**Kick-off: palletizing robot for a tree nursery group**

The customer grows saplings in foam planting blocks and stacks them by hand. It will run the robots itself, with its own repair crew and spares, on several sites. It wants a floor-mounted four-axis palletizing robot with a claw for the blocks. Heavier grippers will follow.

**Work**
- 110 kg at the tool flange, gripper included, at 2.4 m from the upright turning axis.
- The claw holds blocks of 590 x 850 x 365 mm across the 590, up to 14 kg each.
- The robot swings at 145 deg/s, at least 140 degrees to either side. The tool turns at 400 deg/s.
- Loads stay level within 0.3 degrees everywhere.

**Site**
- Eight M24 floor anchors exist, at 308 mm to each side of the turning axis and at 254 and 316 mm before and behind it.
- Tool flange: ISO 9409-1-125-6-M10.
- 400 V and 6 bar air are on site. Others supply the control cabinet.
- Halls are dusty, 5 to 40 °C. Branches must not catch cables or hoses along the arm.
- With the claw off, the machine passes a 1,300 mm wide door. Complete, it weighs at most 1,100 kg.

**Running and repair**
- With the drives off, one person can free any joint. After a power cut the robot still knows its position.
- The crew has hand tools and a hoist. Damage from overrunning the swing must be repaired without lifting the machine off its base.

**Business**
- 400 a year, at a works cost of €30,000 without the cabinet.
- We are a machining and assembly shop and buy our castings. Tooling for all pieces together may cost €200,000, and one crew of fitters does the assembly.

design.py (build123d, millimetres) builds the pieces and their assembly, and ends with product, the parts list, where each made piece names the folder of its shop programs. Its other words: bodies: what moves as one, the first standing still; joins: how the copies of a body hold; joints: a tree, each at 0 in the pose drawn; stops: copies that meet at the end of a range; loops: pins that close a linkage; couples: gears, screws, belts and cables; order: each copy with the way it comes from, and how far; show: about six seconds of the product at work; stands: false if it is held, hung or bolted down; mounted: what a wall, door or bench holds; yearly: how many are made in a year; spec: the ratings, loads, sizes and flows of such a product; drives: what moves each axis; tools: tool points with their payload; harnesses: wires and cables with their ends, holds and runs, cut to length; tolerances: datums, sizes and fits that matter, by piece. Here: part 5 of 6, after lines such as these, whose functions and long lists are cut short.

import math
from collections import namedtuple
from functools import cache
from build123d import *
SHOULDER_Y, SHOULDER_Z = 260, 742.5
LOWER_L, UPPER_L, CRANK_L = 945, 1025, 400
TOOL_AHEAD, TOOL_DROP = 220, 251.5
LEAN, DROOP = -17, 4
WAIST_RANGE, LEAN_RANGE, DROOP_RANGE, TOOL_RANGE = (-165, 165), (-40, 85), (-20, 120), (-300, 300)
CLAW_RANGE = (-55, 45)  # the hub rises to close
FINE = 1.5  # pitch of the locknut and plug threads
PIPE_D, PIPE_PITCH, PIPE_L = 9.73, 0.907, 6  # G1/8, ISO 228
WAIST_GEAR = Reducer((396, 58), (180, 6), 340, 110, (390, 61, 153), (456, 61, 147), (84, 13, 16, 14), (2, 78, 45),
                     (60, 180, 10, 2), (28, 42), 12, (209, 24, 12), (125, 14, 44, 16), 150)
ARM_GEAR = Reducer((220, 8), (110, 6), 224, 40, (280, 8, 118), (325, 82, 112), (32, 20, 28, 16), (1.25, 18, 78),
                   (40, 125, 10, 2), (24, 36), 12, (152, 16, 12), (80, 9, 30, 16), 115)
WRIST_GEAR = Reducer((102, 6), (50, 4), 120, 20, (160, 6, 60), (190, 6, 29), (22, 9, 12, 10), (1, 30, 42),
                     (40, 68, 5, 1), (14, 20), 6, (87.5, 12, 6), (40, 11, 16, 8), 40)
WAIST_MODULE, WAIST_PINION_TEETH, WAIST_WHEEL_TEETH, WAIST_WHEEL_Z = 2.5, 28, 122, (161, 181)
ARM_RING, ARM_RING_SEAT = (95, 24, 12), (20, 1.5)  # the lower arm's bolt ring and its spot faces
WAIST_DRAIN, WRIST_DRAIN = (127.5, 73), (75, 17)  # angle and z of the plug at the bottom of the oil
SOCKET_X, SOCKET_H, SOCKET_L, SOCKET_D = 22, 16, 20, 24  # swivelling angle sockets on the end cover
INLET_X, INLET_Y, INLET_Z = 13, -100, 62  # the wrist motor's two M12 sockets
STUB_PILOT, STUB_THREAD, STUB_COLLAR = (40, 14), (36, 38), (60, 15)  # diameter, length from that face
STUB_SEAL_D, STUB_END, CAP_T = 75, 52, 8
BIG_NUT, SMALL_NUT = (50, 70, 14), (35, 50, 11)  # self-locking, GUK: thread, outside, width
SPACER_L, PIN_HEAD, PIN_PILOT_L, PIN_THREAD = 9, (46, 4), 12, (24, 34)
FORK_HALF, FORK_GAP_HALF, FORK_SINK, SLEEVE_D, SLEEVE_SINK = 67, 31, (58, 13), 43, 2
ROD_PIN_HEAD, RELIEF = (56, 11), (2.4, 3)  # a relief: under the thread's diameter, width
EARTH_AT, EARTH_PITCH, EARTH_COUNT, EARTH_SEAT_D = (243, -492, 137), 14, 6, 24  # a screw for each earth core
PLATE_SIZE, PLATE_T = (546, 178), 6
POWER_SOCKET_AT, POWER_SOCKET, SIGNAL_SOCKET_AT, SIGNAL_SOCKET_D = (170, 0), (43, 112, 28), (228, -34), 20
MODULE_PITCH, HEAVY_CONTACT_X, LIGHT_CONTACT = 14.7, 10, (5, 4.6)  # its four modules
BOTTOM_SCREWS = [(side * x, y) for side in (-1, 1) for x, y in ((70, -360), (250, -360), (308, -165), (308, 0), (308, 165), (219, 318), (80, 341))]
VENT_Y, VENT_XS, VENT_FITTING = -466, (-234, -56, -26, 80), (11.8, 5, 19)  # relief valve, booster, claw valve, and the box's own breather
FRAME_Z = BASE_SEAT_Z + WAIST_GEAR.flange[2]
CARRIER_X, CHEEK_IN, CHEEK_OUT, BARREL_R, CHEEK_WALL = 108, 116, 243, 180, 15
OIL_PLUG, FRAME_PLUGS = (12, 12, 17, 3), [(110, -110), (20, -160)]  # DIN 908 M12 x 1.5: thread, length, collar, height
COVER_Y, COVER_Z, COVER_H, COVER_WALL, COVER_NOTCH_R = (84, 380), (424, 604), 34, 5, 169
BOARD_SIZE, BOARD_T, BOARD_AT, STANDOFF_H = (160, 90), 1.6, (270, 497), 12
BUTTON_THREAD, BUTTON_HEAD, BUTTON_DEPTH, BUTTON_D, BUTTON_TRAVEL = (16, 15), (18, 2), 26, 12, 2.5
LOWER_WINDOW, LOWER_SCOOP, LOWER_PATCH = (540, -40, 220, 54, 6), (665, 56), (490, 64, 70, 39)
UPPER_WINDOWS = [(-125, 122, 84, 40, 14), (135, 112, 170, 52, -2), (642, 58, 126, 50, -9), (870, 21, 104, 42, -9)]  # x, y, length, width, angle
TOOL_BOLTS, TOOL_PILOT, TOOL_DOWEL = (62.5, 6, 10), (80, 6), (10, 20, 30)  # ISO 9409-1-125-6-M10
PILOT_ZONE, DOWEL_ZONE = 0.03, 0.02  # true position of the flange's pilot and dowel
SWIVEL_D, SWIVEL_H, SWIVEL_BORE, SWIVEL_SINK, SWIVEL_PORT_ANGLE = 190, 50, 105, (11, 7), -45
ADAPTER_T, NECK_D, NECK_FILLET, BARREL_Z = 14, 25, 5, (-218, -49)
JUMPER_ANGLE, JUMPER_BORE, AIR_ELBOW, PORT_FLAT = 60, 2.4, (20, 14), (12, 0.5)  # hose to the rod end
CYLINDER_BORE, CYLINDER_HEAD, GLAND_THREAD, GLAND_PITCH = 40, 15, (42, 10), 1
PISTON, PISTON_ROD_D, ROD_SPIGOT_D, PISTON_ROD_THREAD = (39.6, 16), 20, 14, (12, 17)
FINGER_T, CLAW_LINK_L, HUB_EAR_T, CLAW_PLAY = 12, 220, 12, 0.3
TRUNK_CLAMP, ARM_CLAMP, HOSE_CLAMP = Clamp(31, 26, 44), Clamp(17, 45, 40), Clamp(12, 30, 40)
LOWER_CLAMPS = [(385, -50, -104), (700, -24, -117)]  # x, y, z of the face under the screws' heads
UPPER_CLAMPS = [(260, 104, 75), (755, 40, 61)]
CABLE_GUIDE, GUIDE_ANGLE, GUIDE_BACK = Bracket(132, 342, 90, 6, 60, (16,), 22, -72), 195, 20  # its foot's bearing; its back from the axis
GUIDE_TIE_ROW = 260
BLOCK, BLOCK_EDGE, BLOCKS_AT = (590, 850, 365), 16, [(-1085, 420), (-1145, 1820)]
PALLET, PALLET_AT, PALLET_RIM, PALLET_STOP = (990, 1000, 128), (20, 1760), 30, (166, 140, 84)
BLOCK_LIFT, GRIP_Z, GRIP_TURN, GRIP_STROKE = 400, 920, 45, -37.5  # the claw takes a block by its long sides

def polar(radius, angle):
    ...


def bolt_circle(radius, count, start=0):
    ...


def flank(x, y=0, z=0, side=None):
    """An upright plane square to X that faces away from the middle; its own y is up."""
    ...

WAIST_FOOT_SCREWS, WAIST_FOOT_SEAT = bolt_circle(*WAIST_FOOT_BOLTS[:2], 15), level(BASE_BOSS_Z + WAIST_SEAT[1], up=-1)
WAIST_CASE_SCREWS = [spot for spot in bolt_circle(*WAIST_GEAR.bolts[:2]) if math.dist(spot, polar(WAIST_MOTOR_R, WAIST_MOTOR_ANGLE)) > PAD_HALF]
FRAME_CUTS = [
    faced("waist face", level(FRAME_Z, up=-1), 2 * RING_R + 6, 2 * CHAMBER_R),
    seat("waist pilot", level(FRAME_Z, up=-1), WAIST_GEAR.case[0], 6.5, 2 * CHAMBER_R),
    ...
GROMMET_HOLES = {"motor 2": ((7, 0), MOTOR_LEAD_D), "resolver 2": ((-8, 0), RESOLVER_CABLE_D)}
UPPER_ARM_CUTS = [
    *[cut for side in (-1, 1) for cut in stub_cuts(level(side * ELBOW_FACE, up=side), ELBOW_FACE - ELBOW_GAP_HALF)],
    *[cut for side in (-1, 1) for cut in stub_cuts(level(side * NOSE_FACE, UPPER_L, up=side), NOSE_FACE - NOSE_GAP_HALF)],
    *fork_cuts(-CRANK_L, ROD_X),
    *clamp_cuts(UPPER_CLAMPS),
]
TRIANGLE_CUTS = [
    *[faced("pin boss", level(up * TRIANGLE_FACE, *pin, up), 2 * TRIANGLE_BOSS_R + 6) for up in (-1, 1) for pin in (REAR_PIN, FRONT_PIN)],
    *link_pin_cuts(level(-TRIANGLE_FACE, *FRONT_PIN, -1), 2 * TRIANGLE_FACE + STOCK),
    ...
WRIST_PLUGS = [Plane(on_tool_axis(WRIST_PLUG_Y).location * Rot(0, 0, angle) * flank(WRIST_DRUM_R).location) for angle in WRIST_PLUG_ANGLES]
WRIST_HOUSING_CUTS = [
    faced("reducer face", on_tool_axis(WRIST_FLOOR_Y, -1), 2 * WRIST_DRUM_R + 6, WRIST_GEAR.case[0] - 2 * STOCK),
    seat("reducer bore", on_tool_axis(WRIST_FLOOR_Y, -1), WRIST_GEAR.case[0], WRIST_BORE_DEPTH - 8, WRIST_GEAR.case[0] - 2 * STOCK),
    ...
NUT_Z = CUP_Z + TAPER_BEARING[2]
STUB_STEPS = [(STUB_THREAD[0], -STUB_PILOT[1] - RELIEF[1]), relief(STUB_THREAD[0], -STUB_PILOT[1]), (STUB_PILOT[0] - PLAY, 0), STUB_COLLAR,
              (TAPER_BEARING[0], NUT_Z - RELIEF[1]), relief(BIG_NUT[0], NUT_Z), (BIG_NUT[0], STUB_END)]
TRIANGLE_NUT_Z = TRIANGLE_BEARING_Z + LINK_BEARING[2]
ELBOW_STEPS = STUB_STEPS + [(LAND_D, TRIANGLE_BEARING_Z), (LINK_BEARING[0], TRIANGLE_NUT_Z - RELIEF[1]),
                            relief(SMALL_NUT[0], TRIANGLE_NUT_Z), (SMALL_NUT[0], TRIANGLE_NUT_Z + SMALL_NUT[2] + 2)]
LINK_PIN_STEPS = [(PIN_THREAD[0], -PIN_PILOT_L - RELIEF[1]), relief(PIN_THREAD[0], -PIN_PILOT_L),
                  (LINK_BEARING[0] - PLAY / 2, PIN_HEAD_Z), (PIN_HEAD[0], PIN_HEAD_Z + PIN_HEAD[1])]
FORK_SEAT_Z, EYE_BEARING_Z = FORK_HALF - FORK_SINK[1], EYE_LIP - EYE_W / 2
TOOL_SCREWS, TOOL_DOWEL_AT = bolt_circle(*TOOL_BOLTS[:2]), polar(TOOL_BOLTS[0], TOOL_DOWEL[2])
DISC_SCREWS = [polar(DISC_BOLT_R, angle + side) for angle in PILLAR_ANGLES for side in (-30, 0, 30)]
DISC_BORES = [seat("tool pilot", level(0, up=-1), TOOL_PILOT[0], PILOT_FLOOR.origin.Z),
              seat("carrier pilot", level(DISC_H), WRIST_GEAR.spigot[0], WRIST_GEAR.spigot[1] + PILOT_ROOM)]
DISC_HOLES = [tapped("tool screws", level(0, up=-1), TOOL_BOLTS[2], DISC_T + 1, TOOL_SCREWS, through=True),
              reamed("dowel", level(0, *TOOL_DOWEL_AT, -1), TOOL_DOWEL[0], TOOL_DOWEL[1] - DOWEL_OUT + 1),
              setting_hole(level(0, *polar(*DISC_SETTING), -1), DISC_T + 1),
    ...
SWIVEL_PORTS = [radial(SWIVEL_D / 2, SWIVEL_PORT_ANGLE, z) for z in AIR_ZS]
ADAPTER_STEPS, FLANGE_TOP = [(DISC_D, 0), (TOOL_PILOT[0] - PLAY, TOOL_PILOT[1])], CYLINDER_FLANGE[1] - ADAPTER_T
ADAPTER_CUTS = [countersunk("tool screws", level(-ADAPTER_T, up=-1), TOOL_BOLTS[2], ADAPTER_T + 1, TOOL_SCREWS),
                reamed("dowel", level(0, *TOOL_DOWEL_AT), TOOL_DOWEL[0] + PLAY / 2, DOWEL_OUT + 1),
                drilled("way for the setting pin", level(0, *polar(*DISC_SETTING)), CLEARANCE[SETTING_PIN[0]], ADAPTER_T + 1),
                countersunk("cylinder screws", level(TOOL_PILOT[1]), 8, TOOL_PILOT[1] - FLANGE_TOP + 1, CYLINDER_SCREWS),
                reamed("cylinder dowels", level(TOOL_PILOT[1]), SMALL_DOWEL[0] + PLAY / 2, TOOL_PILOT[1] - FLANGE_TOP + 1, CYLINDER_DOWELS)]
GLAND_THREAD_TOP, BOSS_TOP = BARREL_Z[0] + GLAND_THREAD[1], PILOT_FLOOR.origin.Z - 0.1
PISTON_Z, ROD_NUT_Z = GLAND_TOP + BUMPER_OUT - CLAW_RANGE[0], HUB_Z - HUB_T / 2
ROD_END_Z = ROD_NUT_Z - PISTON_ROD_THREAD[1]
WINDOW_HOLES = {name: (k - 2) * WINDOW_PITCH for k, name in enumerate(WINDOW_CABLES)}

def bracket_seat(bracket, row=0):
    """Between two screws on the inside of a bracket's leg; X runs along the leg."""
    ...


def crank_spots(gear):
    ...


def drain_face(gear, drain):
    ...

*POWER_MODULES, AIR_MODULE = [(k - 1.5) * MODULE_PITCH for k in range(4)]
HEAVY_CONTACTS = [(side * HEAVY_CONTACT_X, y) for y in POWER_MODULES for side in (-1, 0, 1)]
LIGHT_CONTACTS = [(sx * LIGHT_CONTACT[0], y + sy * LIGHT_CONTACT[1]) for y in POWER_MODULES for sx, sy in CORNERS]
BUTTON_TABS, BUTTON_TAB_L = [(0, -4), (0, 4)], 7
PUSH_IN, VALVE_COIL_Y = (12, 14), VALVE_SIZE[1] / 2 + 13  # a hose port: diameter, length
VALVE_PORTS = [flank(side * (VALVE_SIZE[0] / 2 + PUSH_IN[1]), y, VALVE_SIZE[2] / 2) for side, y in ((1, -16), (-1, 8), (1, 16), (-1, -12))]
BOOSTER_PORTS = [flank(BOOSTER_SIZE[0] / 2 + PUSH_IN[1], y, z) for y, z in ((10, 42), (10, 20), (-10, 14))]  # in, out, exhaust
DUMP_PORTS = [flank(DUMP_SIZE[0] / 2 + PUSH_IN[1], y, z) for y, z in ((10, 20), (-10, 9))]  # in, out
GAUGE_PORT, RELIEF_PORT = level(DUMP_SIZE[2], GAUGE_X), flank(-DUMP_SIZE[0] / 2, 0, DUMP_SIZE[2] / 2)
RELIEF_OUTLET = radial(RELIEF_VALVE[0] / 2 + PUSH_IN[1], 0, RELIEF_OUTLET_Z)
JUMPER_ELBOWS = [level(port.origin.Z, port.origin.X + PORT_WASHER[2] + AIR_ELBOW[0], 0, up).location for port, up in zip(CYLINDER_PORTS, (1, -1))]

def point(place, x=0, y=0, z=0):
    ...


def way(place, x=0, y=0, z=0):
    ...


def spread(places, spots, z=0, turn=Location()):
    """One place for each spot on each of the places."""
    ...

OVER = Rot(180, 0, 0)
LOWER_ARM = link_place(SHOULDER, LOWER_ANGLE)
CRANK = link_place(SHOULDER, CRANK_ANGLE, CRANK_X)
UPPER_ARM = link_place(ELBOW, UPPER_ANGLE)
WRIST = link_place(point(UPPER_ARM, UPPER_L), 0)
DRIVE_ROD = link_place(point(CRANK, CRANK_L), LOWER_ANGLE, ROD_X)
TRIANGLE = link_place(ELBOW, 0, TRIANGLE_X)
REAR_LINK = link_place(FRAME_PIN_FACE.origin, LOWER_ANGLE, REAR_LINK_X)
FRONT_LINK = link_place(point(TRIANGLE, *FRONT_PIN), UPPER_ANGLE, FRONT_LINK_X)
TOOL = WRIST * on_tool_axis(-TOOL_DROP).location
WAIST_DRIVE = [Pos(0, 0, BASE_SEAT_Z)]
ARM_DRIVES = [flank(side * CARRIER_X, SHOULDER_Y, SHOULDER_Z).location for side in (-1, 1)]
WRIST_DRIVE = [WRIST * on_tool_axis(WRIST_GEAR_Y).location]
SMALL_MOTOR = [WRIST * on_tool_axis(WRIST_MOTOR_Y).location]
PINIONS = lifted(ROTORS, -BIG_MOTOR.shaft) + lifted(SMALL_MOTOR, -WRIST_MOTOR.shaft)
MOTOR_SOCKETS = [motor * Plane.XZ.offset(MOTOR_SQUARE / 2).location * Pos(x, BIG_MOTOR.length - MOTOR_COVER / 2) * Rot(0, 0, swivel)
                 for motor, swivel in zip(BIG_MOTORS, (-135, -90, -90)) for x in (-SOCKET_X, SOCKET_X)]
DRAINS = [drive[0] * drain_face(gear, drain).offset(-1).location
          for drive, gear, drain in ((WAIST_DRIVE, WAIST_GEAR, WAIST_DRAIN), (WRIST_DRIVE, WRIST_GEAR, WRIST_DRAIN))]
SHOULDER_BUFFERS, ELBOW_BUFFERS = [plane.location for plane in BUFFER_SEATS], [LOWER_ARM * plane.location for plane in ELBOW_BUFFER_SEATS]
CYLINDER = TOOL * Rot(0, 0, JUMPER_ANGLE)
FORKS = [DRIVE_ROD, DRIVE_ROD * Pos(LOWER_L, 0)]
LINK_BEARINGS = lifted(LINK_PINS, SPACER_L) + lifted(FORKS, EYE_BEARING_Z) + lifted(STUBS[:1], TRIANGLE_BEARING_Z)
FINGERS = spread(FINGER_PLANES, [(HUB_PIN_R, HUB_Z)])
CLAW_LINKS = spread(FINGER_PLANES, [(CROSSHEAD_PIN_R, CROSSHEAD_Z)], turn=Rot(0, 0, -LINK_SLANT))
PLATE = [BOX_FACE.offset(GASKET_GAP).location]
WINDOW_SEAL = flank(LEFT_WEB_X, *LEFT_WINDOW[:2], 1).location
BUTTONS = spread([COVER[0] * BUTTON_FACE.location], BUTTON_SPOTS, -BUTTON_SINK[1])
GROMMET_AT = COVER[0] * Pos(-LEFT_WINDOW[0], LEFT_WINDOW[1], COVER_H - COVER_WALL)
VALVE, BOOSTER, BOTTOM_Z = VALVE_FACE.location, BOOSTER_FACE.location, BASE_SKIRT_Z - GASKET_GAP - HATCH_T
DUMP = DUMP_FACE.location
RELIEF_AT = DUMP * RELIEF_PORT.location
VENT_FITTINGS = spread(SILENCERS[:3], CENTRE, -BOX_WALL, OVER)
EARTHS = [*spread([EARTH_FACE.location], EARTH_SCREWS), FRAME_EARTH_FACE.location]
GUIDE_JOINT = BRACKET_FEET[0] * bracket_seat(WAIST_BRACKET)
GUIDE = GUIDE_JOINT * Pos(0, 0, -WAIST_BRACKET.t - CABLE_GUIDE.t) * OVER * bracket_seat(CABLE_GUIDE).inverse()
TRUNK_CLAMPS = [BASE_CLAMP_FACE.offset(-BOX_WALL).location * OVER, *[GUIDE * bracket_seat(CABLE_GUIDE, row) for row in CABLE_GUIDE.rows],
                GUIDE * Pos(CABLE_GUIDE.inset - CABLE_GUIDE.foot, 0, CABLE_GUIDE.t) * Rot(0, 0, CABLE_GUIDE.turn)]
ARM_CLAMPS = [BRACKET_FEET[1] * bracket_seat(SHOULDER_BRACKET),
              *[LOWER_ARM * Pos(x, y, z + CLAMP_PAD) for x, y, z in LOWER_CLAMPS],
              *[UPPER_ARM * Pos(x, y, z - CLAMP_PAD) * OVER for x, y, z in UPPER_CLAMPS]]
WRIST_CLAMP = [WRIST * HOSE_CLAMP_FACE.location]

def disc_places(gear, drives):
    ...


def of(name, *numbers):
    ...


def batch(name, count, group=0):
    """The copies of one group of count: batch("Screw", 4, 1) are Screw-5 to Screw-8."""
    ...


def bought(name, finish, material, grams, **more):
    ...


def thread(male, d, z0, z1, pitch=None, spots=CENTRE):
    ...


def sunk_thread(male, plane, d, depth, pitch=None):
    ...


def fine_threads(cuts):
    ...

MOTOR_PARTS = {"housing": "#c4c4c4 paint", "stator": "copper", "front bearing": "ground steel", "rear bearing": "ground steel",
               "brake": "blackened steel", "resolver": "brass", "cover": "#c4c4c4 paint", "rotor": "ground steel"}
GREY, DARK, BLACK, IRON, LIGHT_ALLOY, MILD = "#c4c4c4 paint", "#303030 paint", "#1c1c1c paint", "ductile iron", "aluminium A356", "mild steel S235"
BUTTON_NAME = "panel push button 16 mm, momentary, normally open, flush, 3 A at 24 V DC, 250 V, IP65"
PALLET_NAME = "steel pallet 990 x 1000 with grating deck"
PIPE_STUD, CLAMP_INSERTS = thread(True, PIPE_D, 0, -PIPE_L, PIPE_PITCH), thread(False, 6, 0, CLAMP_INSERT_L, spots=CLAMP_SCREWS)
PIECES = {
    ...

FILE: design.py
    "Dump valve": bought("lockable hand shut-off and dump valve 3/2, 25 bar, with inlet check valve, silencer and two G1/8 outlet taps",
                         "aluminium", "aluminium", 240, threads=[sunk_thread(False, port, PIPE_D, PIPE_L + 2, PIPE_PITCH) for port in (GAUGE_PORT, RELIEF_PORT)]),
    "Pressure gauge": bought("back-entry pressure gauge 40, 0 to 25 bar, G1/8", BLACK, "steel", 70, threads=PIPE_STUD),
    "Relief valve": bought("air relief valve G1/8, sealed at 18 bar, 6 mm push-in outlet", "brass", "brass", 60, threads=PIPE_STUD),
    "Exhaust fitting": bought("push-in pneumatic fitting G1/8, 6 mm tube, straight, 20 bar", "nickel", "brass", 14, threads=PIPE_STUD),
    "Silencer": bought("flat sintered bronze silencer and breather G1/8", "brass", "brass", 8, threads=PIPE_STUD),
    "Release switch": bought(BUTTON_NAME, "stainless steel", "stainless steel", 14, threads=thread(True, BUTTON_THREAD[0], 0, -BUTTON_THREAD[1], 1)),
    "Release button": bought(BUTTON_NAME, "stainless steel", "stainless steel", 2.3),
    "Switch nut": bought("hex panel nut M16x1, 18 across flats, 3 high", "nickel", "brass", 2.4, threads=thread(False, BUTTON_THREAD[0], 0, 3, 1)),
    "Power socket": bought("heavy-duty modular bulkhead socket 16 B, 500 V: three modules of three 40 A and four 10 A contacts each, "
                           "one air module, leading earth for 10 mm2", DARK, "aluminium", 260),
    "Signal socket": bought("circular connector M23, 12 pins, panel, 160 V 8 A", DARK, "brass", 60, threads=thread(True, SIGNAL_SOCKET_D, 0, -10, FINE)),
    "Socket nut": bought("hex lock nut M20x1.5, 24 across flats, 3 high", "nickel", "brass", 5, threads=thread(False, SIGNAL_SOCKET_D, 0, 3, FINE)),
    "Standoff": bought("hexagon standoff M4 x 12, male-female", "nickel", "brass", 4, threads=thread(True, 4, 0, -6) + thread(False, 4, STANDOFF_H, 4)),
    "Grommet": bought("split rubber grommet 38 x 5, sealing two cables", "grey rubber", "rubber", 16),
    "Trunk clamp": bought("split cable clamp 31, brass inserts M6", "grey plastic", "PA6", 45, threads=CLAMP_INSERTS),
    "Arm clamp": bought("split cable clamp 17, brass inserts M6", "grey plastic", "PA6", 60, threads=CLAMP_INSERTS),
    "Hose clamp": bought("split hose clamp 12", "grey plastic", "PA6", 35),
    "Block": bought("foam planting block 590 x 850 x 365", "#808080 paint", "PS", 5000, prop=True),
    "Sapling": bought("sapling 650 high", "black paint", "pine", 200, prop=True),
    "Pallet body": bought(PALLET_NAME, "#9096b0 paint", "steel", 9000, prop=True),
    "Pallet rim": bought(PALLET_NAME, "#8c0404 paint", "steel", 8000, prop=True),
    "Pallet grating": bought(PALLET_NAME, "#e8d0b4 paint", "steel", 14000, prop=True),
}
STUB_THREADS = thread(True, STUB_THREAD[0], -STUB_THREAD[1], STUB_STEPS[0][1], FINE) + thread(True, BIG_NUT[0], NUT_Z, STUB_END, FINE)
for name, threads in {
    "Waist reducer carrier": thread(False, 16, 0, 32, spots=WAIST_FOOT_SCREWS),
    "Arm reducer carrier": thread(False, ARM_RING[2], 0, 22, spots=bolt_circle(*ARM_RING[:2])),
    "Wrist reducer carrier": thread(False, 8, 0, 15, spots=DISC_SCREWS),
    "Waist reducer case": [sunk_thread(False, drain_face(WAIST_GEAR, WAIST_DRAIN), OIL_PLUG[0], 14, FINE)],
    "Wrist reducer case": [sunk_thread(False, drain_face(WRIST_GEAR, WRIST_DRAIN), OIL_PLUG[0], 14, FINE)],
    "Claw cylinder": thread(False, GLAND_THREAD[0], BARREL_Z[0], GLAND_THREAD_TOP, GLAND_PITCH),
    "Rod gland": thread(True, GLAND_THREAD[0], GLAND_THREAD_TOP, BARREL_Z[0] + RELIEF[1], GLAND_PITCH),
    "Claw piston": thread(True, PISTON_ROD_THREAD[0], ROD_END_Z, ROD_NUT_Z),
    "Stub shaft": STUB_THREADS, "Elbow shaft": STUB_THREADS + thread(True, SMALL_NUT[0], TRIANGLE_NUT_Z, ELBOW_STEPS[-1][1], FINE),
    "Link pin": thread(True, PIN_THREAD[0], -PIN_THREAD[1], LINK_PIN_STEPS[0][1], FINE),
    "Rod pin": thread(True, SMALL_NUT[0], 1 - FORK_HALF, -FORK_SEAT_Z, FINE),
    "Frame": fine_threads(FRAME_CUTS), "Upper arm": fine_threads(UPPER_ARM_CUTS),
    "Triangle": fine_threads(TRIANGLE_CUTS), "Wrist housing": fine_threads(WRIST_HOUSING_CUTS),
}.items():
    PIECES[name]["threads"] = threads

# ---------------------------------------------------------------- the four drives
UP, DOWN, LEFT, RIGHT, AHEAD, BEHIND = (0, 0, 1), (0, 0, -1), (-1, 0, 0), (1, 0, 0), (0, 1, 0), (0, -1, 0)
AXES = (1, 2, 3, 4)
Drive = namedtuple("Drive", "joint kind unit gear place axis motor number pinion_place housing carrier rated peak speed")
DRIVES = [Drive("waist", "Waist", 1, WAIST_GEAR, WAIST_DRIVE[0], UP, "Motor", 1, PINIONS[0], "frame", "base", 2750, 6500, 145),
          Drive("shoulder", "Arm", 1, ARM_GEAR, ARM_DRIVES[0], LEFT, "Motor", 2, PINIONS[1], "frame", "lower arm", 3100, 7400, 110),
          Drive("crank", "Arm", 2, ARM_GEAR, ARM_DRIVES[1], LEFT, "Motor", 3, PINIONS[2], "frame", "crank", 3100, 7400, 120),
          Drive("tool", "Wrist", 1, WRIST_GEAR, WRIST_DRIVE[0], UP, "Wrist motor", 1, PINIONS[3], "wrist", "tool", 310, 900, 400)]


def reducer_copies(drive, *parts):
    counts = {"case": 1, "carrier": 1, "planet": 3, "disc": 2, "bearing": 2}
    copies = {part: batch(f"{drive.kind} reducer {part}", count, drive.unit - 1) for part, count in counts.items()}
    if drive.joint == "crank":
        copies["carrier"] = of("Crank reducer carrier")
    return [copy for part in parts or counts for copy in copies[part]]


def stator_copies(drive):
    sockets = batch("Motor socket", 2, drive.number - 1) if drive.motor == "Motor" else []
    return [f"{drive.motor} {part}-{drive.number}" for part in MOTOR_PARTS if part != "rotor"] + sockets


def housing_copies(k):
    """What stands still with the motor of drive k."""
    drive = DRIVES[k]
    return [*reducer_copies(drive, "case", "bearing"), *stator_copies(drive), f"{drive.kind} O ring-{drive.unit}",
            f"Motor O ring-{k + 1}", *batch("Motor screw", 4, k)]


def pin_copies(number):
    return [f"{name}-{number}" for name in ("Link pin", "Link spacer", "Link bearing cone")]


def fork_copies(number):
    return [f"Rod pin-{number}", f"Rod sleeve-{number}", f"Link locknut-{number}", f"Link bearing cone-{number + 4}"]


def hinge(name, on, moves, place, axis, **more):
    return {"name": name, "type": "hinge", "on": on, "moves": moves, "at": place.position, "axis": axis, **more}


SWING_CENTRE = (Vector(BLOCKS_AT[0]) + Vector(PALLET_AT) + (Vector(PALLET_AT) - Vector(BLOCKS_AT[0])).cross(Vector(UP))) / 2
BODIES = {
    "base": of("Base"),
    "frame": ["Frame-1", *housing_copies(0), *housing_copies(1), *housing_copies(2), *of("Motor flange", 1, 2), *batch("Arm case screw", 32),
              *batch("Waist case screw", len(WAIST_CASE_SCREWS)), "Tube seal-1", "Stop pin-1", *batch("Oil plug", 6), *pin_copies(1),
              *of("Shoulder buffer", 1, 2), *batch("Stop screw", 4), *batch("Plug washer", 6), "Window seal-1", "Tube cap-1", "Drain plug-1",
              "Centre bearing outer ring-1", *batch("Release switch", 4), *batch("Switch nut", 4),
              "Crank buffer-1", "Measurement board-1", *batch("Standoff", 4),
              *batch("Board screw", 4), "Board cover-1", "Cover gasket-1", *batch("Cover screw", 6), "Grommet-1", "Waist bracket-1",
              "Shoulder bracket-1", *batch("Bracket screw", 8), *of("Trunk clamp", 2, 3), "Arm clamp-1", "Cable guide-1", *of("Guide screw", 1, 2),
              *of("Waist clamp screw", 1, 2), *of("Keeper washer", 1, 2), *of("Keeper screw", 1, 2),
              *of("Earth lock washer", len(EARTHS)), *of("Earth screw", len(EARTHS))],
    "lower arm": ["Lower arm-1", "Arm reducer carrier-1", *batch("Arm carrier screw", 24), "Support bearing outer ring-1", *of("Pivot bearing cup", 1, 2),
                  *of("Pivot seal", 1, 2), "Pivot cap-1", "Elbow seal-1", "Arm buffer-1", *of("Arm clamp", 2, 3), *batch("Arm clamp screw", 4),
                  *of("Elbow buffer", 1, 2), *batch("Stop screw", 10)[4:]],
    "crank": ["Crank-1", "Crank reducer carrier-1", *batch("Crank carrier screw", 6), "Support bearing inner ring-1", *fork_copies(1),
              *batch("Crank O ring", 6), *batch("Crank dowel", 3)],
    "drive rod": ["Drive rod-1", *of("Link bearing cup", 5, 6), *of("Rod seal", 1, 2), *of("Link circlip", 5, 6)],
    "upper arm": ["Upper arm-1", "Elbow shaft-1", *batch("Stub shaft", 3), *batch("Pivot bearing cone", 4), *batch("Pivot locknut", 4), *fork_copies(2),
                  "Link bearing cone-7", "Link locknut-3", *of("Arm clamp", 4, 5), *batch("Arm clamp screw", 4, 1)],
    "triangle": ["Triangle-1", "Link bearing cup-7", "Link circlip-7", "Link cap-5", *pin_copies(2), *pin_copies(3)],
    "rear link": ["Rear link-1", *of("Link bearing cup", 1, 2), *of("Link cap", 1, 2), *of("Link circlip", 1, 2)],
    "front link": ["Front link-1", *of("Link bearing cup", 3, 4), *of("Link cap", 3, 4), *of("Link circlip", 3, 4)],
    "wrist": ["Wrist housing-1", *housing_copies(3), *pin_copies(4), *of("Pivot bearing cup", 3, 4), *of("Pivot seal", 3, 4), *of("Pivot cap", 2, 3),
              "Swivel ring-1", *batch("Wrist case screw", 12), *of("Air fitting", 1, 2), "Hose clamp-1", *of("Hose clamp screw", 1, 2),
              *of("Wrist plug", 1, 2), "Drain plug-2"],
    "tool": ["Turning disc-1", "Wrist reducer carrier-1", *batch("Wrist carrier screw", 9), *of("Disc dowel", 1, 2), *batch("Swivel O ring", 3),
             *batch("Glide ring", 3), "Tool dowel-1", "Claw adapter-1", *batch("Tool screw", 6), "Claw cylinder-1", *batch("Cylinder screw", 4),
             *of("Cylinder dowel", 1, 2), *of("Neck O ring", 1, 2), *of("Port washer", 1, 2), *of("Air elbow", 1, 2), "Rod gland-1", "Cylinder O ring-2",
             "Rod O ring-1", "Crosshead-1", *batch("Crosshead screw", 4), *of("Crosshead dowel", 1, 2), *of("Piston bumper", 1, 2)],
    "claw hub": ["Claw hub-1", "Claw piston-1", "Cylinder O ring-1", "Guide ring-1", "Rod nut-1", *batch("Finger pin", 4), *batch("Finger clip", 4)],
    **{f"brake release {axis}": of("Release button", axis) for axis in AXES},
    "block": of("Block"),
}
OPEN_FLOOR = 120
JOINTS = [
    hinge("waist", "base", "frame", Pos(0, 0, FRAME_Z), UP, range=WAIST_RANGE),
    hinge("shoulder", "frame", "lower arm", ARM_DRIVES[0], LEFT, range=[end - LEAN for end in LEAN_RANGE],
          after={"waist": OPEN_FLOOR, "crank": sum(LEAN_RANGE) / 2 - DROOP}),
    hinge("crank", "frame", "crank", ARM_DRIVES[1], LEFT, range=[end - DROOP for end in DROOP_RANGE],
          after={"waist": OPEN_FLOOR, "shoulder": sum(DROOP_RANGE) / 2 - LEAN}),
    hinge("elbow", "lower arm", "upper arm", UPPER_ARM, LEFT),
    hinge("rod foot", "crank", "drive rod", DRIVE_ROD, LEFT),
    hinge("triangle hub", "upper arm", "triangle", TRIANGLE, LEFT),
    hinge("rear link foot", "frame", "rear link", REAR_LINK, LEFT),
    hinge("front link root", "triangle", "front link", FRONT_LINK, LEFT),
    hinge("wrist pivot", "upper arm", "wrist", WRIST, LEFT),
    hinge("tool", "wrist", "tool", WRIST_DRIVE[0], UP, range=TOOL_RANGE),
    {"name": "claw", "type": "slide", "on": "tool", "moves": "claw hub", "at": point(TOOL, z=BARREL_Z[0]), "axis": UP, "range": CLAW_RANGE},
    *[{"name": f"brake release {axis}", "type": "slide", "on": "frame", "moves": f"brake release {axis}", "at": place.position, "axis": BEHIND,
       "range": (0, BUTTON_TRAVEL), "holds_by": [f"Release switch-{axis}", f"Release button-{axis}"]} for axis, place in zip(AXES, BUTTONS)],
    {"name": "block", "type": "turn-slide", "on": "base", "moves": "block", "at": SWING_CENTRE, "axis": UP, "loose": True,
     "range": {"slide": [0, 6 * BLOCK_LIFT], "turn": [-90, 0]}, "after": {"block.slide": BLOCK_LIFT, "waist": -90}},
]
LOOPS = [{"between": pair, "at": place.position, "axis": LEFT} for pair, place in
         ((["drive rod", "upper arm"], FORKS[1]), (["rear link", "triangle"], LINK_BEARINGS[1]), (["front link", "wrist"], LINK_BEARINGS[3]))]
COUPLES = []
for k, (finger, link) in enumerate(zip(FINGERS, CLAW_LINKS)):
    finger_name, link_name, axis = f"finger {k + 1}", f"claw link {k + 1}", way(finger, z=1)
    BODIES[finger_name] = of("Finger", k + 1)
    BODIES[link_name] = of("Claw link", k + 1) + batch("Claw pin", 2, k) + batch("Claw clip", 2, k)
    JOINTS += [hinge(finger_name, "claw hub", finger_name, finger, axis), hinge(link_name, "tool", link_name, link, axis)]
    LOOPS.append({"between": [link_name, finger_name], "at": point(link, CLAW_LINK_L), "axis": axis})
for k, drive in enumerate(DRIVES):
    _, sun, planet = drive.gear.gears
    planets, discs, (case,) = (reducer_copies(drive, part) for part in ("planet", "disc", "case"))
    pinion = f"{drive.kind} pinion-{drive.unit}"
    planet_ratio = drive.gear.pins[0] * (1 if drive.joint == "waist" else -1)  # at the waist the case turns, elsewhere the carrier
    travel = next(joint["range"] for joint in JOINTS if joint["name"] == drive.joint)
    for n, (copy, place) in enumerate(zip(planets, spread([drive.place], crank_spots(drive.gear), drive.gear.stack[0])), 1):
        name = f"{drive.joint} planet {n}"
        BODIES[name] = [copy]
        JOINTS.append(hinge(name, drive.carrier, name, place, drive.axis))
    for n, (copy, place) in enumerate(zip(discs, disc_places(drive.gear, spread([drive.place], crank_spots(drive.gear)[:1]))), 1):
        name = f"{drive.joint} disc {n}"
        BODIES[name] = [copy]
        JOINTS.append(hinge(name, f"{drive.joint} planet 1", name, place, drive.axis, range=sorted(-planet_ratio * end for end in travel)))
        COUPLES.append({"follows": name, "drive": drive.joint, "ratio": -planet_ratio, "between": [copy, case], "unit": True})
    COUPLES += [{"follows": f"{drive.joint} planet {n}", "drive": f"{drive.joint} disc 1", "ratio": -1, "between": [copy, discs[0]], "unit": True}
                for n, copy in enumerate(planets, 1)]
    name = f"{drive.joint} rotor"
    BODIES[name] = [f"{drive.motor} rotor-{drive.number}", pinion, f"{drive.kind} pinion screw-{drive.unit}", f"Pinion key-{k + 1}"]
    JOINTS.append(hinge(name, drive.housing, name, drive.pinion_place, drive.axis))
    ratio = 1 + drive.gear.pins[0] * planet / sun
    if drive.joint == "waist":
        BODIES["centre gear"] = ["Centre gear-1", "Centre bearing inner ring-1"]
        JOINTS.append(hinge("centre gear", "base", "centre gear", Pos(0, 0, FRAME_Z), UP))
        COUPLES.append({"follows": "centre gear", "drive": "waist planet 1", "ratio": -planet / sun, "between": ["Centre gear-1", planets[0]]})
        COUPLES.append({"follows": name, "drive": "waist", "ratio": ratio * WAIST_WHEEL_TEETH / WAIST_PINION_TEETH,
                        "between": [pinion, "Centre gear-1"], "planet": True})
    else:
        COUPLES.append({"follows": name, "drive": drive.joint, "ratio": ratio, "between": [pinion, planets[0]], "planet": True})

JOINS = [[inner, outer, "press"] for outer, inners in {
    "Frame-1": ["Tube seal-1", "Tube cap-1", "Window seal-1"], "Centre gear-1": ["Centre bearing inner ring-1"],
    "Lower arm-1": ["Support bearing outer ring-1", *of("Pivot bearing cup", 1, 2), *of("Pivot seal", 1, 2), "Pivot cap-1", "Elbow seal-1"],
    "Crank-1": ["Support bearing inner ring-1", *batch("Crank dowel", 3)],
    "Turning disc-1": ["Tool dowel-1", *of("Disc dowel", 1, 2)], "Rod gland-1": ["Piston bumper-1"],
    "Claw cylinder-1": [*of("Cylinder dowel", 1, 2), *of("Crosshead dowel", 1, 2), "Piston bumper-2"],
    **{BODIES[body][0]: BODIES[body][1:5] for body in ("drive rod", "rear link", "front link")},
    "Triangle-1": ["Link bearing cup-7", "Link cap-5"], "Board cover-1": ["Grommet-1"],
    "Wrist housing-1": [*of("Pivot bearing cup", 3, 4), *of("Pivot seal", 3, 4), *of("Pivot cap", 2, 3)],
}.items() for inner in inners] + [["Glide sheet-1", "Bottom plate-1", "rests"], ["Sapling-1", "Block-2", "rests"]]


# ---------------------------------------------------------------- order of assembly
def put(copies, side=None, travel=None, **more):
    step = {"put": [copies] if isinstance(copies, str) else copies, **more}
    return {**step, "from": side, "travel": travel} if travel else step


def group(name, side, travel, *steps, **more):
    return [{"group": name, "steps": list(steps)}, put(f"@{name}", side, travel, **more)]


def reducer_steps(k, side, travel, ring_side, *more):
    drive = DRIVES[k]
    return group(f"{drive.joint} reducer", side, travel, put(reducer_copies(drive) + ["Centre gear-1", "Centre gear lower bearing-1"] * (k == 0)),
                 put(f"{drive.kind} O ring-{drive.unit}", ring_side, 50), *more)


def motor_steps(k, travel=160, **more):
    drive = DRIVES[k]
    out, inward = way(drive.pinion_place, z=1), way(drive.pinion_place, z=-1)
    pinion = group(f"{drive.joint} pinion", inward, 40, put(f"{drive.kind} pinion-{drive.unit}"), put(f"Pinion key-{k + 1}", way(drive.pinion_place, x=1), 40))
    return [pinion[0], *group(f"{drive.joint} motor", out, travel, put([*stator_copies(drive), f"{drive.motor} rotor-{drive.number}"]),
                              put(f"Motor O ring-{k + 1}", inward, 50), pinion[1], put(f"{drive.kind} pinion screw-{drive.unit}", inward, 160), **more),
            put(batch("Motor screw", 4, k), out, 270)]


def flange_steps(k, side):
    return [put(f"Motor flange-{k}", side, 50), put(batch("Arm case screw", 16, k - 1), side, 90),
            put(batch("Plug washer", 2, k), side, 30), put(batch("Oil plug", 2, k), side, 30), *motor_steps(k)]


def link_bearing_steps(number, side):
    return [put([f"Link bearing cup-{number}", f"Link bearing cone-{number}"], side, 70), put(f"Link circlip-{number}", side, 35)]


def pivot_steps(number):
    side = RIGHT if number % 2 else LEFT
    return [put(f"Stub shaft-{number - 1}" if number > 1 else "Elbow shaft-1", side, 110), put(f"Pivot seal-{number}", side, 130),
            put([f"Pivot bearing cup-{number}", f"Pivot bearing cone-{number}"], side, 120), put(f"Pivot locknut-{number}", side, 100),
            put(f"Pivot cap-{number - 1}" if number > 1 else "Elbow seal-1", side, 90)]


def link_group(name, sides, entry):
    """sides: from where each of its two bearings goes in."""
    return group(name.lower(), entry, 30, put(f"{name}-1"),
                 *[step for n, side in sides.items() for step in (*link_bearing_steps(n, side), put(f"Link spacer-{n}", -Vector(side), 20))])


def link_pin_steps(number, side):
    return [put(f"Link pin-{number}", side, 95), put(f"Link cap-{number}", side, 20)]


def arm_clamp_steps(arm, clamps, windows, first):
    """A clamp goes in by the nearest window and is screwed from outside."""
    steps = []
    for n, ((x, y, z), window) in enumerate(zip(clamps, windows), first):
        side = math.copysign(1, z)
        steps += [put(f"Arm clamp-{n}", path=[way(arm, z=-side * 8), way(arm, window[0] - x, window[1] - y), way(arm, z=side * 130)]),
                  put(batch("Arm clamp screw", 2, n - 2), (side, 0, 0), 50)]
    return steps


def claw_steps(k):
    pin_side = way(FINGERS[k], z=-1)
    return [put(f"Finger-{k + 1}", way(FINGERS[k], x=1), 40), put(f"Finger pin-{k + 1}", pin_side, 44),
            put(f"Finger clip-{k + 1}", -pin_side, 8), put(f"Claw link-{k + 1}", way(CLAW_LINKS[k], y=1), 110),
            put(batch("Claw pin", 2, k), pin_side, 36), put(batch("Claw clip", 2, k), -pin_side, 8)]


PALLET_COPIES = ["Pallet body-1", "Pallet rim-1", "Pallet grating-1"]
FRONT_LINK_GROUP = link_group("Front link", {3: LEFT, 4: RIGHT}, LEFT)
WAIST_REDUCER = reducer_steps(0, DOWN, 60, UP, put(["Centre bearing outer ring-1", "Centre bearing inner ring-1"], UP, 30),
                              put("Drain plug-1", way(DRAINS[0], z=1), 20))
WRIST_REDUCER = reducer_steps(3, DOWN, 60, UP, put("Drain plug-2", way(DRAINS[1], z=1), 20))
ORDER = [
    put("Base-1"), *group("cable tube", UP, 40, put("Cable tube-1"), put("Tube O ring-1", UP, 200)),
    WAIST_REDUCER[0],
    *group("turret", UP, 260, put("Frame-1"), WAIST_REDUCER[1], put(batch("Waist case screw", len(WAIST_CASE_SCREWS)), DOWN, 180)),
    put(batch("Waist carrier washer", 12), DOWN, 20), put(batch("Waist carrier screw", 12), DOWN, 70),
    put("Tube seal-1", UP, 30), put("Tube cap-1", UP, 30), put("Crank buffer-1", UP, 20),
    *[step for n, place in enumerate(SHOULDER_BUFFERS) for step in (put(f"Shoulder buffer-{n + 1}", way(place, z=1), 20),
                                                                    put(batch("Stop screw", 2, n), way(place, z=1), 70))],
    put(of("Plug washer", 1, 2), UP, 30), put(of("Oil plug", 1, 2), UP, 30),
    put("Waist bracket-1", UP, 60), put(of("Earth lock washer", len(EARTHS)), UP, 20), put(of("Earth screw", len(EARTHS)), UP, 20),
    *group("shoulder clamp", UP, 60, put("Shoulder bracket-1"), put("Arm clamp-1", way(ARM_CLAMPS[0], z=1), 20),
           put(of("Bracket screw", 7, 8), way(ARM_CLAMPS[0], z=-1), 20)),
    put(batch("Bracket screw", 4), UP, 14),
    *group("cable guide", DOWN, 460, put("Cable guide-1"), put("Trunk clamp-3", UP, 20), put(of("Guide screw", 1, 2), DOWN, 20)),
    put(of("Bracket screw", 5, 6), way(GUIDE_JOINT, z=1), 20), put("Trunk clamp-2", way(GUIDE_JOINT, z=-1), 20),
    put(of("Waist clamp screw", 1, 2), way(GUIDE_JOINT, z=1), 25),
    *group("lower arm", way(LOWER_ARM, x=1), 420, put("Lower arm-1"), *arm_clamp_steps(LOWER_ARM, LOWER_CLAMPS, [LOWER_WINDOW] * 2, 2),
           put(["Arm buffer-1", *of("Elbow buffer", 1, 2)], way(LOWER_ARM, y=1), 30), put(batch("Stop screw", 10)[4:], way(LOWER_ARM, y=1), 50)),
    *reducer_steps(1, LEFT, 160, LEFT), put(batch("Arm carrier screw", 24), RIGHT, 400),
    *group("crank", None, None, put("Crank-1"), put(batch("Crank dowel", 3), RIGHT, 30), path=[(-54, 0, 0), way(CRANK, 260, 120)]),
    put(["Support bearing outer ring-1", "Support bearing inner ring-1"], RIGHT, 170),
    *reducer_steps(2, RIGHT, 160, RIGHT, put(batch("Crank O ring", 6), LEFT, 20)), put(batch("Crank carrier screw", 6), RIGHT, 170),
    *flange_steps(1, LEFT), *flange_steps(2, RIGHT), *motor_steps(0),
    *group("upper arm", UP, 200, put("Upper arm-1"), *arm_clamp_steps(UPPER_ARM, UPPER_CLAMPS, UPPER_WINDOWS[1:3], 4)),
    *pivot_steps(1), *pivot_steps(2),
    put(of("Rod sleeve", 1, 2), RIGHT, 110),
    *group("drive rod", None, None, put("Drive rod-1"), *link_bearing_steps(5, RIGHT), *link_bearing_steps(6, RIGHT), put(of("Rod seal", 1, 2), RIGHT, 20),
           path=[(4, 0, 0), (0, -160, 0)]),
    put(of("Rod pin", 1, 2), RIGHT, 140), put(of("Link locknut", 1, 2), LEFT, 20),
    WRIST_REDUCER[0],
    {"group": "turning disc", "steps": [put("Turning disc-1"), *[put(f"{name}-{n}", UP, 50) for n in (1, 2, 3) for name in ("Swivel O ring", "Glide ring")],
                                        put("Tool dowel-1", DOWN, 20), put(of("Disc dowel", 1, 2), UP, 20)]},
    *group("wrist", AHEAD, 200, put("Wrist housing-1"), WRIST_REDUCER[1], put("Swivel ring-1", DOWN, 30), put(batch("Wrist case screw", 12), DOWN, 100),
           put("@turning disc", DOWN, 60), put(batch("Wrist carrier screw", 9), DOWN, 90),
           *[put(f"Wrist plug-{n}", way(WRIST * plug.location, z=1), 20) for n, plug in enumerate(WRIST_PLUGS, 1)],
           put(of("Air fitting", 1, 2), way(TOOL, *polar(1, SWIVEL_PORT_ANGLE)), 15),
           put("Hose clamp-1", BEHIND, 30), put(of("Hose clamp screw", 1, 2), BEHIND, 60)),
    *pivot_steps(3), *pivot_steps(4), *motor_steps(3, None, path=[(0, 0, 50), (0, 240, 0)]),
    FRONT_LINK_GROUP[0],
    *group("triangle", RIGHT, 90, put("Triangle-1"), *link_bearing_steps(7, RIGHT), FRONT_LINK_GROUP[1], *link_pin_steps(3, LEFT)),
    put("Link locknut-3", RIGHT, 40), put("Link cap-5", RIGHT, 20), *link_pin_steps(4, RIGHT),

    *link_group("Rear link", {1: RIGHT, 2: RIGHT}, RIGHT), *link_pin_steps(1, RIGHT), *link_pin_steps(2, RIGHT),
    {"group": "piston", "steps": [put("Claw piston-1"), put("Cylinder O ring-1", UP, 20), put("Guide ring-1", UP, 20)]},
    {"group": "gland", "steps": [put("Rod gland-1"), put("Cylinder O ring-2", UP, 20), put("Rod O ring-1", DOWN, 20), put("Piston bumper-1", UP, 20)]},
    put(of("Neck O ring", 1, 2), DOWN, 20),
    *group("claw", DOWN, 70, put("Claw cylinder-1"), put(of("Cylinder dowel", 1, 2), UP, 30), put(of("Crosshead dowel", 1, 2), DOWN, 30),
           put("Claw adapter-1", UP, 30), put(batch("Cylinder screw", 4), UP, 30), put("Crosshead-1", DOWN, 120), put(batch("Crosshead screw", 4), DOWN, 30),
           put("Piston bumper-2", DOWN, 170), put("@piston", DOWN, 120), put("@gland", DOWN, 180),
           *[put(of(name, 1, 2), way(CYLINDER, x=1), 30) for name in ("Port washer", "Air elbow")],
           put("Claw hub-1", DOWN, 50), put("Rod nut-1", DOWN, 25),
           *[step for k in range(4) for step in claw_steps(k)]),
    *[put(f"Tool screw-{n}", path=[(0, 0, -34), way(TOOL, 2 * x, 2 * y)]) for n, (x, y) in enumerate(TOOL_SCREWS, 1)],
    put("Stop pin-1", path=[(0, 0, 100), (-0.8, 0, 0), (0, 0, 125), (0, 260, 0)]),
    put("Keeper washer-1", path=[(0, -15, 0), (0, 0, 25), (0, 300, 0)]), put("Keeper washer-2", AHEAD, 220),
    put(of("Keeper screw", 1, 2), UP, 30), put("Window seal-1", RIGHT, 30),
    put(batch("Standoff", 4), LEFT, 110), put("Measurement board-1", LEFT, 110), put(batch("Board screw", 4), LEFT, 100),
    put("Trunk clamp-1", BEHIND, 160), put(of("Trunk clamp screw", 1, 2), DOWN, 26), put(batch("Exhaust fitting", 3), UP, 20), put(batch("Silencer", 4), DOWN, 15),
    put("Claw valve-1", BEHIND, 90), put("Pressure booster-1", BEHIND, 90),
    *group("dump valve", BEHIND, 90, put("Dump valve-1"), put("Pressure gauge-1", BEHIND, 20), put("Relief valve-1", LEFT, 20)),
    put(batch("Valve screw", 6), BEHIND, 90), put(batch("Earth lock washer", EARTH_COUNT), BEHIND, 50),
    put(batch("Earth screw", EARTH_COUNT), BEHIND, 50), put("Box gasket-1", BEHIND, 20),
    *group("connector plate", BEHIND, 40, put("Connector plate-1"), put(["Power socket-1", "Signal socket-1"], BEHIND, 30),
           put(batch("Socket screw", 4), BEHIND, 40), put("Socket nut-1", AHEAD, 20)),
    put(batch("Plate screw", 8), BEHIND, 30), put(of("Hatch gasket", 1, 2), BEHIND, 20), put(of("Hatch", 1, 2), BEHIND, 20),
    put(batch("Hatch screw", 8), BEHIND, 20),
    put("Bottom gasket-1", DOWN, 20), *group("bottom plate", DOWN, 20, put("Bottom plate-1"), put("Glide sheet-1", UP, 20)),
    put(batch("Bottom screw", len(BOTTOM_SCREWS)), DOWN, 15),
    put("Cover gasket-1", LEFT, 20),
    *group("board cover", LEFT, 60, put("Board cover-1"), put("Grommet-1", LEFT, 20),
           *[step for n in AXES for step in (put([f"Release switch-{n}", f"Release button-{n}"], AHEAD, 40), put(f"Switch nut-{n}", BEHIND, 35))]),
    put(batch("Cover screw", 6), LEFT, 50),
    put(of("Block", 1, 2), UP, 50), put("Sapling-1", UP, 50), put(PALLET_COPIES, AHEAD, 50),
]

# ---------------------------------------------------------------- wiring
# The controller stands in its own cabinet with the drives, the brake contactor and the stop circuit that cuts both.
#   400 V, 3 phases   four drives        power socket    15.5 A (37 peak) to each of motors 1 to 3, 5 A (15 peak) to motor 4
#   earth             cabinet's bar      power socket    a lead to a bare, machined pad of the base; from there a core to each motor and the frame
#   24 V brakes       brake contactor    signal socket   0.8 A to each brake, through a diode on the board and the motor's signal cable
#   24 V logic        cabinet's supply   signal socket   board, behind its 4 A fuse: 0.1 A, and 0.8 A to a brake while its button is held
#   3.3 V             board, or its cell signal cables   four resolvers, read by the board and sent to the cabinet by RS-485
#   thermistors       cabinet's input    signal socket   one in each motor, in series through the board
#   24 V valve        cabinet's output   signal socket   0.1 A opens the claw; the booster makes 16 bar of the 6 at the power socket's air contact
# A signal cable's last core is its screen's drain wire, which the board's screws earth to the frame. A motor cable's screen ends all round
# in its plug, and in the box under its earth core's screw.
BUS_NETS = ["+24V", "GND", "BRAKE_24V", "GND", "PTC1", "PTC5", "BUS_A", "BUS_B", "SCREEN"]
BUS_AMPS = {1: 0.9, 2: 0.9, 3: 3.2, 4: 3.2}
CORE_COLOURS = ["white", "brown", "green", "yellow", "grey", "pink", "blue", "red", "black", "violet", "clear"]  # DIN 47100, twisted in pairs
PHASES = {"U": "black", "V": "brown", "W": "grey", "PE": "green-yellow"}
MOTOR_CORES = {1: (4, 15.5), 2: (4, 15.5), 3: (4, 15.5), 4: (0.75, 5)}  # mm2, amps
LOOP = [(170, -205, 50), (145, -30, 45), (50, 120, 45), (-115, 150, 45), (-210, 10, 45), (-115, -135, 45), (45, -95, 50), (50, 70, 75),
        (-110, 115, 90)]  # with the waist at 0


def motor_nets(axis):
    windings = [name + pole for name in (f"EXC{2 - axis % 2}", f"SIN{axis}", f"COS{axis}") for pole in ("_A", "_B")]
    return [*windings, f"PTC{axis}", f"PTC{axis + 1}", f"BRAKE{axis}", "GND", "SCREEN"]


def end(copy, by, place, **more):
    """The cable leaves along the place's Z."""
    return {"on": copy, "by": by, "at": place.position, "out": way(place, z=1), "row": way(place, y=1), **more}


def motor_plug(number, by):
    return end(f"Motor socket-{number}", by, MOTOR_SOCKETS[number - 1] * flank(SOCKET_L, 0, SOCKET_H).location, keyed="cut to reach one motor")


def board_plug(number):
    return {"board": "Measurement board-1", "ref": f"J{number}", "keyed": "numbered, and cut to reach one socket"}


def wrist_plug(side, by):
    return end("Wrist motor housing-1", by, SMALL_MOTOR[0] * Pos(side * INLET_X, INLET_Y, INLET_Z) * Rot(90, 0, 0))


def valve_port(k):
    return end("Claw valve-1", "fitting", VALVE * VALVE_PORTS[k].location)


def booster_port(k):
    return end("Pressure booster-1", "fitting", BOOSTER * BOOSTER_PORTS[k].location)


def dump_port(k):
    return end("Dump valve-1", "fitting", DUMP * DUMP_PORTS[k].location)


def vent(k):
    return end(f"Exhaust fitting-{k + 1}", "fitting", VENT_FITTINGS[k] * Pos(0, 0, VENT_FITTING[2]))


def held(name, places, clamp):
    return {f"{name.lower()} {n}": {"by": f"{name}-{n}", "at": point(place, z=clamp.height), "along": way(place, x=1)} for n, place in enumerate(places, 1)}


def window_holds(*names):
    return {f"window {name}": {"by": "Window seal-1", "at": point(WINDOW_SEAL, 0, WINDOW_HOLES[name], CHEEK_WALL / 2), "along": RIGHT}
            for name in names if name in WINDOW_HOLES}


def grommet_holds(*names):
    return {f"grommet {name}": {"by": "Grommet-1", "at": point(GROMMET_AT, *GROMMET_HOLES[name][0], COVER_WALL / 2), "along": LEFT, "after": "@board cover"}
            for name in names if name in GROMMET_HOLES}


def motor_cable(axis):
    size, amps = MOTOR_CORES[axis]
    return {"kind": f"4x{size} screened robot cable 1000 V", "from": "jackets", "to": f"motor {axis}",
            "cores": [[f"{phase}{axis}", f"{phase}{axis}", str(pin), colour, amps * (phase != "PE")] for pin, (phase, colour) in enumerate(PHASES.items(), 1)]}


def motor_tails(axis):
    """The cores in the box, beyond their jacket."""
    size, amps = MOTOR_CORES[axis]
    return [[f"{phase}{axis}", f"earth {axis}.1" if phase == "PE" else f"power.{phase}{axis}", f"jackets.{phase}{axis}",
             f"{size} mm2 {colour} flex 600 V", amps * (phase != "PE")] for phase, colour in PHASES.items()]


def earth_ring(number, out=LEFT):
    place = EARTHS[number - 1]
    return {"on": f"Earth screw-{number}", "by": "ring M6", "at": place.position, "out": out, "row": way(place, z=1)}


def signal_cable(start, finish, nets, size, amps):
    return {"kind": f"{len(nets)}x{size} screened robot cable", "from": start, "to": finish,
            "cores": [[net, str(pin), str(pin), CORE_COLOURS[pin - 1], amps.get(pin, 0.02)] for pin, net in enumerate(nets, 1)]}


def resolver_cable(axis):
    return signal_cable(f"J{axis}", f"resolver {axis}", motor_nets(axis), 0.25, {9: 0.8, 10: 0.8})


def hose(start, finish, d=6):
    return {"kind": "black PA12 hose", "d": d, "from": start, "to": finish}


def air_line(name, start, finish, *route, after="Valve screw-6"):
    return {"name": name, "after": after, "ends": {"in": start, "out": finish}, "runs": [["in", *route, "out"]], "cables": [hose("in", "out")]}


def resolver_harness(axis, socket, *route):
    return {"name": f"Resolver {axis}", "after": "Board screw-4", "ends": {f"J{axis}": board_plug(axis), f"resolver {axis}": motor_plug(socket, "M12 12")},
            "holds": {**window_holds(f"J{axis}"), **grommet_holds(f"resolver {axis}")},
            "runs": [[f"J{axis}", *route, f"resolver {axis}"]], "cables": [resolver_cable(axis)]}


def power_contact(x, y):
    return PLATE[0] * Pos(*POWER_SOCKET_AT) * Pos(x, y, PLATE_T - 12) * OVER


SIGNAL_BACK = PLATE[0] * Pos(*SIGNAL_SOCKET_AT, PLATE_T - 10) * OVER
PHASE_PINS = {f"{phase}{axis}": power_contact(*(HEAVY_CONTACTS + LIGHT_CONTACTS[-3:])[3 * axis - 3 + k]).position for axis in AXES for k, phase in enumerate("UVW")}
HARNESSES = [
    {"name": "Manipulator", "after": "@connector plate",
     "ends": {"power": end("Power socket-1", "ferrule", power_contact(0, POWER_MODULES[1]), pins=PHASE_PINS),
              "jackets": {"by": "strip", "at": point(TRUNK_CLAMPS[0], -30, 0, TRUNK_CLAMP.height), "along": AHEAD},
              **{f"earth {n}": earth_ring(n) for n in range(1, EARTH_COUNT)}, "frame earth": earth_ring(len(EARTHS), AHEAD),
              "signal": end("Signal socket-1", "solder", SIGNAL_BACK, pitch=1.8),
              "valve": end("Claw valve-1", "lead", VALVE * Pos(0, VALVE_COIL_Y, 26)),
              "valve open": valve_port(0), "valve close": valve_port(2),
              "motor 1": motor_plug(1, "M23 6"), "motor 2": motor_plug(4, "M23 6"), "motor 3": motor_plug(5, "M23 6"),
              "motor 4": wrist_plug(-1, "M12 power 4"), "resolver 4": wrist_plug(1, "M12 12"), "J4": board_plug(4), "J5": board_plug(5),
              **{name: end(f"Air fitting-{n}", "fitting", TOOL * SWIVEL_PORTS[n - 1].offset(20).location) for n, name in enumerate(("claw close", "claw open"), 1)}},
     "holds": {**held("Trunk clamp", TRUNK_CLAMPS, TRUNK_CLAMP), **held("Arm clamp", ARM_CLAMPS, ARM_CLAMP), **held("Hose clamp", WRIST_CLAMP, HOSE_CLAMP),
               **window_holds("J4", "J5", "motor 2"), **grommet_holds("motor 2"),
               "valve branch": {"at": point(SIGNAL_BACK, -28, 8, 64), "along": (-1, 1.5, 0)},
               "guide tie": {"tie": "Cable guide-1", "at": point(GUIDE * bracket_seat(CABLE_GUIDE, GUIDE_TIE_ROW), z=TRUNK_CLAMP.bore / 2), "along": UP}},
     "runs": [["power", 115, "jackets", 30, "trunk clamp 1"],
              *[[f"earth {n}", 112 + 10 * n, (180, -475, 70 + 8 * n), (168, -445, 67), "jackets"] for n in range(1, EARTH_COUNT)],
              ["signal", 75, "valve branch", 80, "trunk clamp 1"], ["valve branch", 255, (110, -440, 150), (60, -500, 150), "valve"],
              ["valve open", 160, "trunk clamp 1"], ["valve close", 170, "trunk clamp 1"],
              {"via": ["trunk clamp 1", 1820, *LOOP, "trunk clamp 3", 262, (-75, -85, 108), "guide tie", 245, "trunk clamp 2"],
               "cover": "grey braid"},
              ["trunk clamp 2", 160, (-20, -50, 490), "frame earth"],
              ["trunk clamp 2", 240, (-70, 50, 535), "motor 1"],
              ["trunk clamp 2", 295, (-45, 90, 525), "window motor 2", 136, "grommet motor 2", 290, "motor 2"],
              ["trunk clamp 2", 825, (20, 120, 525), (164, 240, 480), "motor 3"],
              ["trunk clamp 2", 265, (-45, 90, 530), "window J5", 290, (-240, 240, 510), "J5"],
              {"via": ["trunk clamp 2", 225, (-25, 90, 515), "arm clamp 1"], "cover": "grey braid"},
              ["J4", 270, (-240, 230, 480), "window J4", 165, (-70, 130, 483), "arm clamp 1"],
              {"via": ["arm clamp 1", 645, (-40, 250, 745), "arm clamp 2", 324, "arm clamp 3", 580, (-10, 0, 1640), "arm clamp 4", 500, "arm clamp 5"],
               "cover": "grey braid"},
              ["arm clamp 5", 425, (-12, 1006, 1575), "motor 4"], ["arm clamp 5", 425, (0, 1006, 1575), "resolver 4"],
              ["arm clamp 5", 460, (12, 1006, 1565), "hose clamp 1"],
              ["hose clamp 1", 175, (100, 1105, 1365), "claw close"], ["hose clamp 1", 155, (100, 1110, 1385), "claw open"]],
     "wires": [*[wire for axis in AXES for wire in motor_tails(axis)], ["PE", "earth 5.1", "frame earth.1", "4 mm2 green-yellow flex"],
               ["VALVE", "signal.10", "valve.1", "AWG22 red", 0.1], ["VALVE_0V", "signal.11", "valve.2", "AWG22 black", 0.1]],
     "cables": [*map(motor_cable, AXES), resolver_cable(4), signal_cable("signal", "J5", BUS_NETS, 0.5, BUS_AMPS),
                hose("valve open", "claw open"), hose("valve close", "claw close")]},
    resolver_harness(1, 2, 185, (-230, 180, 528), "window J1", 260, (-90, 85, 560)),
    resolver_harness(2, 3, 240, (-222, 230, 505), "grommet resolver 2", 320),
    resolver_harness(3, 6, 185, (-230, 185, 465), "window J3", 750, (-85, 170, 462), (0, 240, 455), (164, 282, 475)),
    {"name": "Brake release", "after": "Board screw-4",
     "ends": {"J6": board_plug(6), **{f"button {axis}": end(f"Release switch-{axis}", "solder", place * Pos(0, 0, -BUTTON_DEPTH - BUTTON_TAB_L) * OVER, pitch=8)
                                      for axis, place in zip(AXES, BUTTONS)}},
     "holds": {"fan": {"at": (-255, 290, 520), "along": AHEAD}},
     "runs": [["J6", 125, (-230, 250, 535), "fan"], *[["fan", length, f"button {axis}"] for axis, length in zip(AXES, (70, 55, 65, 80))]],
     "wires": [[net, f"J6.{pin}", f"button {axis}.{tab}", f"0.5 mm2 {colour} flex", 0.8]
               for axis in AXES for tab, net, pin, colour in ((1, "+24V_FUSED", axis, "red"), (2, f"BRAKE{axis}", axis + 4, "orange"))]},
    air_line("Air supply", end("Power socket-1", "fitting", power_contact(0, AIR_MODULE)), booster_port(0), 290, (110, -475, 132), (10, -495, 110),
             after="@connector plate"),
    air_line("Boosted air", booster_port(1), dump_port(0), 110, (-52, -472, 135)),
    air_line("Claw supply", dump_port(1), valve_port(1), 110),
    air_line("Relief exhaust", end("Relief valve-1", "fitting", RELIEF_AT * RELIEF_OUTLET.location), vent(0), 75),
    air_line("Booster exhaust", booster_port(2), vent(1), 47),
    air_line("Valve exhaust", valve_port(3), vent(2), 45),
    {"name": "Earth", "after": "@connector plate", "runs": [["socket", 105, (185, -480, 165), "base"]],
     "wires": [["PE", "socket.1", "base.1", "6 mm2 green-yellow flex"]],
     "ends": {"socket": end("Power socket-1", "ferrule", power_contact(0, AIR_MODULE + MODULE_PITCH)), "base": earth_ring(EARTH_COUNT)}},
    {"name": "Claw jumper", "after": "@claw", "runs": [["rod end", 112, "neck"]], "cables": [hose("rod end", "neck", 4)],
     "ends": {name: end(f"Air elbow-{k + 1}", "fitting", CYLINDER * JUMPER_ELBOWS[k] * Pos(0, 0, AIR_ELBOW[1])) for k, name in enumerate(("rod end", "neck"))}},
]


def reach(x, y, z, turn=0):
    """The joint values that bring the tool face to that point, turned so far on the floor."""
    out, up = math.hypot(x, y) - SHOULDER_Y - TOOL_AHEAD, z + TOOL_DROP - SHOULDER_Z
    span, rise = math.hypot(out, up), math.degrees(math.atan2(up, out))
    at_shoulder, at_wrist = (math.degrees(math.acos((a * a + span * span - b * b) / (2 * a * span))) for a, b in ((LOWER_L, UPPER_L), (UPPER_L, LOWER_L)))
    waist = math.degrees(math.atan2(-x, y))
    return {"waist": waist, "shoulder": 90 - rise - at_shoulder - LEAN, "crank": at_wrist - rise - DROOP, "tool": turn - waist}


def over_block(swing, lift):
    spot = SWING_CENTRE + (Vector(BLOCKS_AT[0]) - SWING_CENTRE).rotate(Axis.Z, swing)
    return reach(spot.X, spot.Y, GRIP_Z + lift, GRIP_TURN + swing)


def carry(start, end, steps, seconds):
    """Arm and block together from one (swing, lift) to another."""
    along = [[a + (b - a) * k / steps for a, b in zip(start, end)] for k in range(1, steps + 1)]
    return [{"move": {**over_block(swing, lift), "block.turn": swing, "block.slide": lift}, "seconds": seconds / steps, "steady": True} for swing, lift in along]


PALLET_TOP = PALLET[2] + PALLET_RIM
SHOW = [{"move": {**over_block(0, BLOCK_LIFT), "claw": CLAW_RANGE[0]}, "seconds": 1.1}, {"move": over_block(0, 0), "seconds": 0.6},
        {"move": {"claw": GRIP_STROKE}, "seconds": 0.3},
        *carry((0, 0), (0, BLOCK_LIFT), 6, 0.6), *carry((0, BLOCK_LIFT), (-90, BLOCK_LIFT), 15, 1.5), *carry((-90, BLOCK_LIFT), (-90, PALLET_TOP), 4, 0.4),
        {"move": {"claw": CLAW_RANGE[0]}, "seconds": 0.3}, {"move": over_block(-90, PALLET_TOP + BLOCK_LIFT), "seconds": 0.6},
        {"move": {"waist": 0, "shoulder": 0, "crank": -8, "tool": 0, "claw": 0}, "seconds": 0.9}]


def placed(cuts, name, zone):
    """A bore of the tool flange, held to H7 and to a zone of position."""
    cut = next(cut for cut in cuts if cut.name == name)
    return {"at": cut.plane.offset(-cut.depth / 2).origin, "d": cut.d, "size": "H7", "position": zone}


TOLERANCES = {
    "Turning disc": {"features": [placed(DISC_BORES, "tool pilot", PILOT_ZONE), placed(DISC_HOLES, "dowel", DOWEL_ZONE)]},
    "Claw adapter": {"features": [{"at": (ADAPTER_STEPS[1][0] / 2, 0, TOOL_PILOT[1] / 2), "size": "h7", "position": PILOT_ZONE},
                                  placed(ADAPTER_CUTS, "dowel", DOWEL_ZONE)]},
    "together": [["Claw adapter", "Claw cylinder"]],
}
